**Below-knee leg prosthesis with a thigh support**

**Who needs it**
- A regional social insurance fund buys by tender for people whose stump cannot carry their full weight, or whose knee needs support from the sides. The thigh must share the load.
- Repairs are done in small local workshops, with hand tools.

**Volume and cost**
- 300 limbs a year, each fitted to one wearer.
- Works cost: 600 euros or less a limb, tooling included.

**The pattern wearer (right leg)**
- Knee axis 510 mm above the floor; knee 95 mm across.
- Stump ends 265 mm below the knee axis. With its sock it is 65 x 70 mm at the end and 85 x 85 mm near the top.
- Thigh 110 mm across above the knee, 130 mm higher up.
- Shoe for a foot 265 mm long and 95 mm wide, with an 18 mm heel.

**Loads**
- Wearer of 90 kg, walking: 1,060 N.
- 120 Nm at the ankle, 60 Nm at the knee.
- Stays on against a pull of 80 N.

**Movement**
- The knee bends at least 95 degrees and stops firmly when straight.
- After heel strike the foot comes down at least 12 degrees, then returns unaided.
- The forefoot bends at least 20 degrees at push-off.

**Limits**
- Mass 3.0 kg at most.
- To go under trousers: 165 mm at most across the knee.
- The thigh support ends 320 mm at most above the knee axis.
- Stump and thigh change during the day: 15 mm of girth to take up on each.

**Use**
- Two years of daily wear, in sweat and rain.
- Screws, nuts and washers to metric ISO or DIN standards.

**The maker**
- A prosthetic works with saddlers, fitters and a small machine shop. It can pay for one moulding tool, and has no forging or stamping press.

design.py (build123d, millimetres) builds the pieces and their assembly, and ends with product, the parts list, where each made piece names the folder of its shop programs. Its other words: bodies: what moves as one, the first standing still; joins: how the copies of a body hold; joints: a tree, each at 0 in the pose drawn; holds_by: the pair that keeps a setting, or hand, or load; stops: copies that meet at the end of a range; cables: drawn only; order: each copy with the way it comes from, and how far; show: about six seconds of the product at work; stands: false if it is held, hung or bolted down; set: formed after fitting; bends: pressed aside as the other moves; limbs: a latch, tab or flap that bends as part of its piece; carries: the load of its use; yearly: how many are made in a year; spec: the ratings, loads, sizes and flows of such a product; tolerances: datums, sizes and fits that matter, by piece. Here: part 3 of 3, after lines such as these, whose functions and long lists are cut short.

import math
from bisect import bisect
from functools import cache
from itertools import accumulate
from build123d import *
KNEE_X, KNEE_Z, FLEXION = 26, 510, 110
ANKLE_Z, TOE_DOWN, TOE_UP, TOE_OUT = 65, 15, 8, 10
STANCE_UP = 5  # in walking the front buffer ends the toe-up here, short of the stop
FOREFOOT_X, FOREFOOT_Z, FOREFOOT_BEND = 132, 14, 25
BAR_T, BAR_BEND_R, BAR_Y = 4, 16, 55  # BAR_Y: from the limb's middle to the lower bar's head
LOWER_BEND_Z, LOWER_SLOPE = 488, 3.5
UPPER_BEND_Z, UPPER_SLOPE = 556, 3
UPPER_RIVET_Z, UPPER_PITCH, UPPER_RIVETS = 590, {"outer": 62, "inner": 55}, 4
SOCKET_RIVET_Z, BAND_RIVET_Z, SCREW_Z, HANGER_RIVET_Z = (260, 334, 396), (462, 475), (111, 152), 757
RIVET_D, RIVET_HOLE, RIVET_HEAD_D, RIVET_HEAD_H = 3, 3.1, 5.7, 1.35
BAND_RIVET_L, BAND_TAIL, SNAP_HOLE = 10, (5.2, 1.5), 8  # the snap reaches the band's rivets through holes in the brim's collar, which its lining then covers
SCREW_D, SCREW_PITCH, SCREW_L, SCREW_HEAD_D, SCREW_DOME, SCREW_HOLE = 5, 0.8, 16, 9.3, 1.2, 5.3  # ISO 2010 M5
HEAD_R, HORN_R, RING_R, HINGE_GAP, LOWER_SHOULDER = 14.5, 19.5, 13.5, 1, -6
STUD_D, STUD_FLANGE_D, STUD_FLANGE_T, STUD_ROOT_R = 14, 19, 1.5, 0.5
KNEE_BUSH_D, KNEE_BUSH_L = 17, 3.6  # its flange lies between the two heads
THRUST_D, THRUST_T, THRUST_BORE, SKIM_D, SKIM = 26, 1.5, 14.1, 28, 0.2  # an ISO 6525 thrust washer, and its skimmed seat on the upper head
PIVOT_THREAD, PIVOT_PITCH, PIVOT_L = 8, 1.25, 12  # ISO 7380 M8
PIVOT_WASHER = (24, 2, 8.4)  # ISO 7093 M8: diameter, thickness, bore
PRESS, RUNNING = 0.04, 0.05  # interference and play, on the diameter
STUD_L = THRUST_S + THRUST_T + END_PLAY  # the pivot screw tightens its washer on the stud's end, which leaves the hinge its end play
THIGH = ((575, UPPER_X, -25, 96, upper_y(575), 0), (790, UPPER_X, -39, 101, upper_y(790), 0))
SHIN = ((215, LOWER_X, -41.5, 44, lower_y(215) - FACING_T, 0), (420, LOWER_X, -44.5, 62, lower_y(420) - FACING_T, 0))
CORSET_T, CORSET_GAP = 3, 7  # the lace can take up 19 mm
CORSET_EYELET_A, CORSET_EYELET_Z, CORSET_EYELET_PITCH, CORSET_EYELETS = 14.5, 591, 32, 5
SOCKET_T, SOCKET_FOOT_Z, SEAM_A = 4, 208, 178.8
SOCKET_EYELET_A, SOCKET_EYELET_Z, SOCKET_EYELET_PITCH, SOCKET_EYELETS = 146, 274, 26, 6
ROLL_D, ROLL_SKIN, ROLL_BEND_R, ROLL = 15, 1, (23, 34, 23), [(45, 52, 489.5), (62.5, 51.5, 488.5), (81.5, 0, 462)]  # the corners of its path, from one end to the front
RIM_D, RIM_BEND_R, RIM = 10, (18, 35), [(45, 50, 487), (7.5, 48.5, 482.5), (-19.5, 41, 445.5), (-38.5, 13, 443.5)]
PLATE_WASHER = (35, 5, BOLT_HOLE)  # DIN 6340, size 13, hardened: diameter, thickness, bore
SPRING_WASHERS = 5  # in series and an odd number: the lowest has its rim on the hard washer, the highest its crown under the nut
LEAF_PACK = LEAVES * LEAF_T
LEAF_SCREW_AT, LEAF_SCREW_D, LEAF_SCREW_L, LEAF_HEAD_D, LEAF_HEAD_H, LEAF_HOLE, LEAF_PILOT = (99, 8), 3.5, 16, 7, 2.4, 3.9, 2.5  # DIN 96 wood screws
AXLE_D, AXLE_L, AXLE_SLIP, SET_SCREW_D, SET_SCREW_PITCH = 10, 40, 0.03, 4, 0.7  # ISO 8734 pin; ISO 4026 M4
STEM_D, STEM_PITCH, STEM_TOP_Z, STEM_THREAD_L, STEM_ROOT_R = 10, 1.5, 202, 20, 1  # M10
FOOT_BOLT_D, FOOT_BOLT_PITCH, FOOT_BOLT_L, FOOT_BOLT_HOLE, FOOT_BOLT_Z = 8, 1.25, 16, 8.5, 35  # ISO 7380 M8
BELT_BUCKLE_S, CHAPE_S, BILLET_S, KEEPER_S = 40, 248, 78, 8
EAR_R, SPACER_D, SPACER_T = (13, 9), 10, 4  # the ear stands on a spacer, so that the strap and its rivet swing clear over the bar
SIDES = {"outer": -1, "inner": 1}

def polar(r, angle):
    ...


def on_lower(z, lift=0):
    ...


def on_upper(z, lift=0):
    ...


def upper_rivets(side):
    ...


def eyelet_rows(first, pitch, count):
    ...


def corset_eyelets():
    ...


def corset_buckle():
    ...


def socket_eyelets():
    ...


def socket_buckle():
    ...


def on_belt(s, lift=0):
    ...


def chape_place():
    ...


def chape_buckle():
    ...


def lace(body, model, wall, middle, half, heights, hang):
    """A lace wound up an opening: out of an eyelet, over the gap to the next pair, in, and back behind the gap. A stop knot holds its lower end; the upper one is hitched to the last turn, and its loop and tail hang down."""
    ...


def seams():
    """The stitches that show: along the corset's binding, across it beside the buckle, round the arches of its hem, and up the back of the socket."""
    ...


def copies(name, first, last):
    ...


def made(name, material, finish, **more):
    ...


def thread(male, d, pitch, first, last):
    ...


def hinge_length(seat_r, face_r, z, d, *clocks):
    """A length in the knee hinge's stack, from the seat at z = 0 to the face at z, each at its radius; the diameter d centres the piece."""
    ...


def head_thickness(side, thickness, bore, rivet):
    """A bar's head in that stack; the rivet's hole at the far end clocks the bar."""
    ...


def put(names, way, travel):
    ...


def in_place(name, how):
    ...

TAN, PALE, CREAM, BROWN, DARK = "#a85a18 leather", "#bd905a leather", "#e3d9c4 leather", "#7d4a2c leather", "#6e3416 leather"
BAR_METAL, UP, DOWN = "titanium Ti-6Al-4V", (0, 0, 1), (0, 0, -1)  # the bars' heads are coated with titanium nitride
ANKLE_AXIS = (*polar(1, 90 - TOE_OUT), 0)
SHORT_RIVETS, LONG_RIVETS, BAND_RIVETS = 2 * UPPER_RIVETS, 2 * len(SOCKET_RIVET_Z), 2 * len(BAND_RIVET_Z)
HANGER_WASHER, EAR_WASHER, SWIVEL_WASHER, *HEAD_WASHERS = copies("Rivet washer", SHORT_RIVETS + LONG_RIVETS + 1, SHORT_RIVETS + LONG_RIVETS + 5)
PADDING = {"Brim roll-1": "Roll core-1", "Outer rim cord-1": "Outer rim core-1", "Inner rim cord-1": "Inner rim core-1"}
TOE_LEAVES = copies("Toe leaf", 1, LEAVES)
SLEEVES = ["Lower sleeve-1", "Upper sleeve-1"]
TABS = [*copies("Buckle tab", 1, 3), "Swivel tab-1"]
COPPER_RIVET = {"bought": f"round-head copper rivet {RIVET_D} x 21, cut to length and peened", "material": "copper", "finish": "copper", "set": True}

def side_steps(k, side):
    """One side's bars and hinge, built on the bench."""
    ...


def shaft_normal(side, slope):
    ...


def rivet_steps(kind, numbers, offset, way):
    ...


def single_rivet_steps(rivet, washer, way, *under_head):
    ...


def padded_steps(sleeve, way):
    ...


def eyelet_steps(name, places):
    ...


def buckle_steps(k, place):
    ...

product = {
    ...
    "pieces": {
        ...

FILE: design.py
        **made("Hinge stud", "alloy steel 42CrMo4", "blackened steel", threads=[thread(False, PIVOT_THREAD, PIVOT_PITCH, STUD_L, -STUD_FLANGE_T)]),
        **made("Knee bush", "phosphor bronze", "bronze"),  # greased
        **made("Outer cover", "leather", "#c67a3e leather"),
        **made("Inner cover", "leather", "#c67a3e leather"),
        **made("Outer flap", "leather", "#c4876a leather"),
        **made("Inner flap", "leather", "#c4876a leather"),
        **made("Cover welt", "leather", "#c67a3e leather"),
        **made("Corset", "leather", TAN),
        **made("Corset lining", "leather", PALE),
        **made("Corset tongue", "leather", DARK),
        **made("Binding", "leather", PALE),
        **made("Piping", "leather", PALE),
        **made("Strap patch", "leather", DARK),
        **made("Corset strap", "leather", CREAM),
        **made("Hanger ear", "leather", DARK),
        **made("Hanger strap", "leather", CREAM),
        **made("Belt", "leather", BROWN),
        **made("Billet", "leather", "#d2bc94 leather"),
        **made("Chape", "leather", BROWN),
        **made("Keeper", "leather", DARK),
        **made("Buckle tab", "leather", DARK),
        **made("Swivel tab", "leather", DARK),
        "Leaf screw": {"bought": f"round-head wood screw DIN 96 {LEAF_SCREW_D} x {LEAF_SCREW_L}", "material": "stainless steel 304", "finish": "stainless steel", "grams": 1.2,
                       "threads": [thread(True, LEAF_SCREW_D, -1.6, -LEAF_PACK, -LEAF_SCREW_L)]},
        "Foot bolt": {"bought": f"ISO7380 M{FOOT_BOLT_D}x{FOOT_BOLT_L}", "finish": "zinc steel"},  # set with medium threadlocker, as are the pivots', the axle's and the block's screws
        "Pivot screw": {"bought": f"ISO7380 M{PIVOT_THREAD}x{PIVOT_L}", "finish": "zinc steel"},
        "Pivot washer": {"bought": "large washer ISO 7093 for M{3}, {2} x {0} x {1}".format(*PIVOT_WASHER, PIVOT_THREAD), "material": "steel", "finish": "zinc steel", "grams": 6.2},
        "Axle": {"bought": f"hardened and ground dowel pin ISO 8734 {AXLE_D} m6 x {AXLE_L}, 60 HRC", "material": "bearing steel 100Cr6", "finish": "steel", "grams": 24.5},
        "Axle screw": {"bought": f"ISO4026 M{SET_SCREW_D}x{SET_SCREW_D}"},
        "Ankle washer": {"bought": "heavy washer DIN 6340, {2} x {0} x {1}, hardened and tempered to 350 HV".format(*PLATE_WASHER), "material": "steel C45", "finish": "zinc steel", "grams": 32.5},
        "Spring washer": {"bought": f"conical spring washer DIN 6796 for M{STEM_D}", "material": "spring steel", "finish": "zinc steel", "grams": 6.5},
        "Ankle nut": {"bought": f"ISO7040 M{STEM_D}"},
        "Block screw": {"bought": f"raised countersunk screw ISO 2010 M{SCREW_D} x {SCREW_L}, A2-70", "material": "stainless steel 304", "finish": "stainless steel", "grams": 2.7,
                        "threads": [thread(True, SCREW_D, SCREW_PITCH, (SCREW_D - SCREW_HEAD_D) / 2, -SCREW_L)]},
        "Thrust washer": {"bought": f"thrust washer ISO 6525, {STUD_D} x {THRUST_D} x {THRUST_T}, PTFE on bronze", "material": "phosphor bronze", "finish": "bronze", "grams": 4.3},
        "Roll core": {"bought": f"closed-cell foam cord {ROLL_D - 2 * ROLL_SKIN}, cut to length", "material": "foam", "finish": PALE, "grams": 4},
        **{f"{side} rim core": {"bought": f"closed-cell foam cord {RIM_D - 2 * ROLL_SKIN}, cut to length", "material": "foam", "finish": PALE, "grams": 1} for side in ("Outer", "Inner")},
        "Ear spacer": {"bought": f"spacer for M{RIVET_D}, {SPACER_D} x {SPACER_T}", "material": "stainless steel 303", "finish": "stainless steel", "grams": 2.2},
        "Short rivet": {**COPPER_RIVET, "grams": 0.7},
        "Long rivet": {**COPPER_RIVET, "grams": 0.8},
        "Hanger rivet": {"bought": f"round-head stainless rivet {RIVET_D} x 16, peened", "material": "stainless steel 304", "finish": "stainless steel", "grams": 1, "set": True},
        "Ear rivet": {**COPPER_RIVET, "grams": 0.5},
        "Swivel rivet": {**COPPER_RIVET, "grams": 0.6},
        "Band rivet": {"bought": f"round-head steel rivet {RIVET_D} x {BAND_RIVET_L}, peened", "material": "steel", "finish": "chrome", "grams": 0.7, "set": True},
        "Rivet washer": {"bought": "ISO7089 M3", "material": "stainless steel 304", "finish": "stainless steel"},
        "Corset eyelet": {"bought": "brass eyelet 5 x 6", "material": "brass C260", "finish": "brass", "grams": 0.5, "set": True},
        "Socket eyelet": {"bought": "brass eyelet 5 x 7", "material": "brass C260", "finish": "brass", "grams": 0.5, "set": True},
        "Buckle": {"bought": "prong buckle for 20 mm straps, nickel-plated", "material": "steel", "finish": "chrome", "grams": 3.5},
    },

    "bodies": {
        "foot": ["Foot-1", "Keel-1", "Keel bush-1", *TOE_LEAVES, "Leaf screw-1", "Leaf screw-2", "Toe belting-1", "Sole plug-1", "Foot bolt-1", "Pivot housing-1", "Ankle bush-1", "Ankle bush-2",
                 "Rear buffer-1", "Front buffer-1", "Cuff-1"],
        "shank": ["T-bolt-1", "Axle-1", "Axle screw-1", "Ankle block-1", *SLEEVES, "Ankle washer-1", *copies("Spring washer", 1, SPRING_WASHERS), "Ankle nut-1", "Socket floor-1", "Floor plug-1", "End pad-1",
                  "Socket-1", "Socket lining-1", "Socket tongue-1", "Foot band-1",
                  "Front band-1", "Brim collar-1", "Brim lining-1", "Brim skirt-1", *PADDING, *PADDING.values(), "Socket strap-1", "Outer lower bar-1", "Inner lower bar-1", "Buckle-2", "Buckle tab-2",
                  *(f"{name}-{k}" for name in ("Bar facing", "Hinge stud", "Thrust washer", "Pivot washer", "Pivot screw") for k in (1, 2)),
                  *copies("Block screw", 1, 2 * len(SCREW_Z)), *copies("Socket eyelet", 1, 2 * SOCKET_EYELETS),
                  *copies("Band rivet", 1, BAND_RIVETS), *copies("Long rivet", 1, LONG_RIVETS), *copies("Rivet washer", SHORT_RIVETS + 1, SHORT_RIVETS + LONG_RIVETS)],
        "thigh": [*(f"{side} {name}-1" for side in ("Outer", "Inner") for name in ("upper bar", "cover", "flap")), "Knee bush-1", "Knee bush-2", "Cover welt-1", "Cover welt-2", "Corset-1", "Corset lining-1", "Corset tongue-1",
                  "Binding-1", "Piping-1", "Strap patch-1", "Corset strap-1", "Hanger ear-1", "Hanger strap-1", "Belt-1", "Billet-1", "Chape-1", "Keeper-1", "Ear rivet-1", "Hanger rivet-1", "Ear spacer-1",
                  *(name for k in (1, 3, 4) for name in (f"Buckle-{k}", TABS[k - 1])), "Swivel rivet-1", *copies("Corset eyelet", 1, 2 * CORSET_EYELETS), *copies("Short rivet", 1, SHORT_RIVETS),
                  *copies("Rivet washer", 1, SHORT_RIVETS), HANGER_WASHER, EAR_WASHER, SWIVEL_WASHER, *HEAD_WASHERS],
    },
    "joins": [
        ["Keel bush-1", "Keel-1", "glue"], ["Toe belting-1", TOE_LEAVES[-1], "glue"], *(["Foot-1", name, "overmould"] for name in ("Keel-1", "Keel bush-1", *TOE_LEAVES, "Toe belting-1")),
        ["Sole plug-1", "Keel bush-1", "press"], ["Cuff-1", "Foot-1", "glue"], ["Ankle bush-1", "Pivot housing-1", "press"], ["Ankle bush-2", "Pivot housing-1", "press"],
        ["Rear buffer-1", "Keel-1", "press"], ["Front buffer-1", "Keel-1", "glue"],  # the rear one is changed to suit the wearer; the front one, which the block leaves at each heel strike, is cemented
        ["Socket floor-1", "Ankle block-1", "glue"], ["Floor plug-1", "End pad-1", "glue"], ["End pad-1", "Socket floor-1", "rests"],
        *([sleeve, "Ankle block-1", "glue"] for sleeve in SLEEVES),
        ["Socket-1", "Ankle block-1", "glue"], ["Foot band-1", "Socket-1", "glue"], ["Socket lining-1", "Socket-1", "glue"], ["Socket tongue-1", "Socket lining-1", "sew"],
        ["Brim collar-1", "Socket-1", "sew"],  # butt-stitched before the band goes on
        ["Brim collar-1", "Front band-1", "glue"], ["Brim lining-1", "Brim collar-1", "glue"], ["Brim skirt-1", "Brim collar-1", "glue"],
        ["Brim roll-1", "Brim skirt-1", "sew"], ["Brim roll-1", "Brim lining-1", "sew"],  # down both sides, so that the roll straddles the wall
        *([f"{side} rim cord-1", lining, "sew"] for side in ("Outer", "Inner") for lining in ("Socket lining-1", "Brim lining-1")),
        *([core, sleeve, "glue"] for sleeve, core in PADDING.items()),
        ["Socket strap-1", "Socket-1", "sew"], ["Buckle tab-2", "Socket-1", "sew"],
        ["Corset lining-1", "Corset-1", "glue"], ["Corset tongue-1", "Corset lining-1", "sew"], ["Binding-1", "Corset-1", "sew"], ["Piping-1", "Corset-1", "sew"],
        ["Strap patch-1", "Corset-1", "sew"],  # on the inner side of the opening only; its other end lies free over the outer side
        ["Corset strap-1", "Strap patch-1", "sew"], ["Buckle tab-1", "Corset-1", "sew"],
        ["Billet-1", "Belt-1", "sew"], ["Chape-1", "Belt-1", "sew"], ["Keeper-1", "Belt-1", "sew"], ["Buckle tab-3", "Belt-1", "sew"],
        *([tab, f"Buckle-{k}", "tie"] for k, tab in enumerate(TABS, 1)),  # a tab is folded round its buckle's heel bar and stitched shut, and frame and prong swing in it
        *(join for k, side in enumerate(("Outer", "Inner"), 1) for join in (
            [f"Hinge stud-{k}", f"{side} lower bar-1", "press"], [f"Knee bush-{k}", f"{side} upper bar-1", "press"], [f"Cover welt-{k}", f"{side} upper bar-1", "glue"],
            [f"{side} cover-1", f"Cover welt-{k}", "sew"], [f"{side} flap-1", f"Cover welt-{k}", "sew"])),  # at the top only: both fold up to bare the hinge's screw
        *([rivet, f"Rivet washer-{k}", "stake"] for k, rivet in enumerate([*copies("Short rivet", 1, SHORT_RIVETS), *copies("Long rivet", 1, LONG_RIVETS), "Hanger rivet-1", "Ear rivet-1", "Swivel rivet-1"], 1)),
        # Each of these rivets clamps two pieces, which still turn stiffly on it and line up with the pull
        *([rivet, name, "stake"] for rivet, *names in (("Hanger rivet-1", "Hanger ear-1", "Outer upper bar-1"), ("Ear rivet-1", "Hanger ear-1", "Hanger strap-1"),
                                                       ("Swivel rivet-1", "Swivel tab-1", "Chape-1")) for name in names),
        *([rivet, "Front band-1", "stake"] for rivet in copies("Band rivet", 1, BAND_RIVETS)),
        *([eyelet, "Corset-1", "crimp"] for eyelet in copies("Corset eyelet", 1, 2 * CORSET_EYELETS)),
        *([eyelet, "Socket-1", "crimp"] for eyelet in copies("Socket eyelet", 1, 2 * SOCKET_EYELETS)),
    ],
    "joints": [
        {"name": "ankle", "type": "hinge", "on": "foot", "moves": "shank", "at": [0, 0, ANKLE_Z], "axis": ANKLE_AXIS, "range": [-TOE_DOWN, TOE_UP], "holds_by": ["Rear buffer-1", "Ankle block-1"]},
        {"name": "knee", "type": "hinge", "on": "shank", "moves": "thigh", "at": [KNEE_X, 0, KNEE_Z], "axis": [0, -1, 0], "range": [0, FLEXION], "holds_by": "hand"},  # the wearer's own knee moves and holds it
    ],
    # The foam, leaves and belting bend over the whole forefoot, not about one line
    "limbs": [{"name": "forefoot", "of": "Foot-1", "box": [[FOREFOOT_X, -60, -5], [210, 60, 60]], "at": [*polar(FOREFOOT_X, -TOE_OUT), FOREFOOT_Z], "axis": [-v for v in ANKLE_AXIS], "range": [0, FOREFOOT_BEND]}],
    "stops": [{"joint": "knee", "at": 0, "between": ["Outer upper bar-1", "Outer lower bar-1"]}, {"joint": "knee", "at": FLEXION, "between": ["Outer upper bar-1", "Outer lower bar-1"]},
              {"joint": "ankle", "at": -TOE_DOWN, "between": ["Ankle block-1", "Keel-1"]}, {"joint": "ankle", "at": TOE_UP, "between": ["Ankle block-1", "Keel-1"]}],
    "bends": [["Rear buffer-1", "Ankle block-1"], ["Front buffer-1", "Ankle block-1"], ["Cuff-1", "Ankle block-1"], ["Toe belting-1", "Foot-1"], *([name, "Foot-1"] for name in TOE_LEAVES)],
    # The limb is passive: it has no supply, motor or sensor. These are its two laces and its seams.
    "cables": lace("thigh", THIGH, CORSET_T, 0, CORSET_EYELET_A, eyelet_rows(CORSET_EYELET_Z, CORSET_EYELET_PITCH, CORSET_EYELETS), 20)
    + lace("shank", SHIN, SOCKET_T, 180, 180 - SOCKET_EYELET_A, eyelet_rows(SOCKET_EYELET_Z, SOCKET_EYELET_PITCH, SOCKET_EYELETS), 138) + seams(),
    "order": [
        {"put": ["Keel-1"]}, put("Keel bush-1", DOWN, 15), *(put(name, DOWN, 15) for name in TOE_LEAVES), put(["Leaf screw-1", "Leaf screw-2"], DOWN, 20), put("Toe belting-1", DOWN, 10),
        put("Foot-1", DOWN, 70),  # the foot is moulded round these, not pushed on
        {"group": "pivot", "steps": [{"put": ["Pivot housing-1"]}, put("Ankle bush-1", ANKLE_AXIS, 20), put("Ankle bush-2", [-v for v in ANKLE_AXIS], 20),
                                     put("T-bolt-1", UP, 30), put("Axle-1", ANKLE_AXIS, 45), put("Axle screw-1", DOWN, 25)]},  # through the foot bolt's hole
        put("@pivot", UP, 45), put("Foot bolt-1", DOWN, 60), put("Sole plug-1", DOWN, 25), put(["Rear buffer-1", "Front buffer-1"], UP, 30),
        {"group": "block", "steps": [{"put": ["Ankle block-1"]}, put(SLEEVES, (0, -1, 0), 80)]}, put("@block", UP, 130),
        *(put(name, UP, 60) for name in ("Ankle washer-1", *copies("Spring washer", 1, SPRING_WASHERS), "Ankle nut-1")), in_place("Cuff-1", "wound"), put("Socket floor-1", UP, 10),
        {"group": "socket", "steps": [{"put": ["Socket-1"]}, put("Brim collar-1", (1, 0, 1), 60), *buckle_steps(2, socket_buckle()), in_place("Socket strap-1", "threaded")]},
        put("@socket", UP, 45),  # its back seam is sewn shut on the spigot
        in_place("Foot band-1", "wound"), put("Front band-1", (1, 0, 0), 70),
        *(step for k, side in enumerate(SIDES, 1) for way in [shaft_normal(side, LOWER_SLOPE)] for step in (
            put(f"Bar facing-{k}", way, 10), side_steps(k, side), put(f"@{side}", (0, SIDES[side], 0), 30), put(copies("Block screw", 2 * k - 1, 2 * k), (0, SIDES[side], 0), 30),
            *rivet_steps("Long", range(3 * k - 2, 3 * k + 1), SHORT_RIVETS, way), put(copies("Band rivet", 2 * k - 1, 2 * k), way, 15))),  # all are peened from inside, before the linings go in
        put("Socket lining-1", UP, 560), *eyelet_steps("Socket", socket_eyelets()), put("Socket tongue-1", (1, 0, 0), 10),
        {"group": "pad", "steps": [{"put": ["End pad-1"]}, put("Floor plug-1", DOWN, 10)]}, put("@pad", UP, 560),  # it lifts out again, and the ankle's nut is tightened down the socket
        put("Brim lining-1", UP, 60), put("Brim skirt-1", (1, 0, 0), 40),
        *padded_steps("Outer rim cord-1", (-1, 0, 1)), *padded_steps("Inner rim cord-1", (-1, 0, 1)), *padded_steps("Brim roll-1", (1, 0, 1)),
        put("Cover welt-1", (1, 0, 1), 40), put("Cover welt-2", (1, 0, 1), 40), put("Outer flap-1", (0, 1, 0), 10), put("Inner flap-1", (0, -1, 0), 10),
        {"group": "corset", "steps": [{"put": ["Corset-1"]}, in_place("Binding-1", "wound"), put("Strap patch-1", (1, 0, 0), 25), *buckle_steps(1, corset_buckle())]},
        put("@corset", UP, 260),
        *(step for k, side in enumerate(SIDES, 1) for step in rivet_steps("Short", range(UPPER_RIVETS * (k - 1) + 1, UPPER_RIVETS * k + 1), 0, shaft_normal(side, UPPER_SLOPE))),
        put("Outer cover-1", (0, -1, 0), 20), put("Inner cover-1", (0, 1, 0), 20),
        {"group": "hanger", "steps": [{"put": ["Hanger strap-1"]}, put("Hanger ear-1", shaft_normal("outer", UPPER_SLOPE), 5),
                                      *single_rivet_steps("Ear rivet-1", EAR_WASHER, shaft_normal("outer", UPPER_SLOPE), HEAD_WASHERS[1])]},
        {"group": "belt", "steps": [{"put": ["Belt-1"]}, put("Chape-1", tuple(Plane(chape_place()).x_dir), 30), *buckle_steps(3, on_belt(BELT_BUCKLE_S)), in_place("Keeper-1", "wound"),
                                    in_place("Billet-1", "threaded"), *buckle_steps(4, chape_buckle()),
                                    *single_rivet_steps("Swivel rivet-1", SWIVEL_WASHER, tuple(Plane(chape_buckle()).z_dir))]},
        put("@belt", (0, 1, 0), 50),
        *(put(name, shaft_normal("outer", UPPER_SLOPE), 20) for name in ("Ear spacer-1", "@hanger")),
        *single_rivet_steps("Hanger rivet-1", HANGER_WASHER, shaft_normal("outer", UPPER_SLOPE), HEAD_WASHERS[0]),
        put("Corset lining-1", UP, 260), *eyelet_steps("Corset", corset_eyelets()), put("Corset tongue-1", (-1, 0, 0), 10), put("Piping-1", UP, 40), in_place("Corset strap-1", "threaded"),
    ],
    "show": [{"move": {"ankle": -TOE_DOWN, "knee": 8}, "seconds": 0.9}, {"move": {"ankle": 0, "knee": 18}, "seconds": 0.7}, {"move": {"ankle": STANCE_UP, "knee": 0}, "seconds": 0.7},
             {"move": {"knee": 45, "forefoot": FOREFOOT_BEND}, "seconds": 0.8}, {"move": {"ankle": 0, "knee": 65, "forefoot": 0}, "seconds": 0.6},
             {"move": {"knee": 100}, "seconds": 1}, {"move": {"knee": 0}, "seconds": 1.3}],
    "tolerances": {
        "Hinge stud": hinge_length(STUD_FLANGE_D / 2 - 1, STUD_D / 2 - 1, STUD_L, STUD_D - RUNNING),
        "Knee bush": hinge_length(THRUST_D / 2 - 1, THRUST_D / 2 - 1, -HINGE_GAP, STUD_D),
        **{f"{side.capitalize()} lower bar": head_thickness(side, BAR_T, STUD_D, on_lower(SOCKET_RIVET_Z[0])) for side in SIDES},
        **{f"{side.capitalize()} upper bar": head_thickness(side, BAR_T - SKIM, KNEE_BUSH_D, on_upper(upper_rivets(side)[-1])) for side in SIDES},
    },
    "carries": [{"on": ["Socket-1"], "newtons": 1060}],  # a wearer of 90 kg, walking; the corset takes a share of it
    "spec": {"grams": 3000,
             "loads": [{"on": "Hanger ear-1", "newtons": 80, "way": UP}, {"joint": "ankle", "newton_metres": 120}, {"joint": "knee", "newton_metres": 60}]},
    "stands": False,  # it is worn, in a shoe with a heel
}
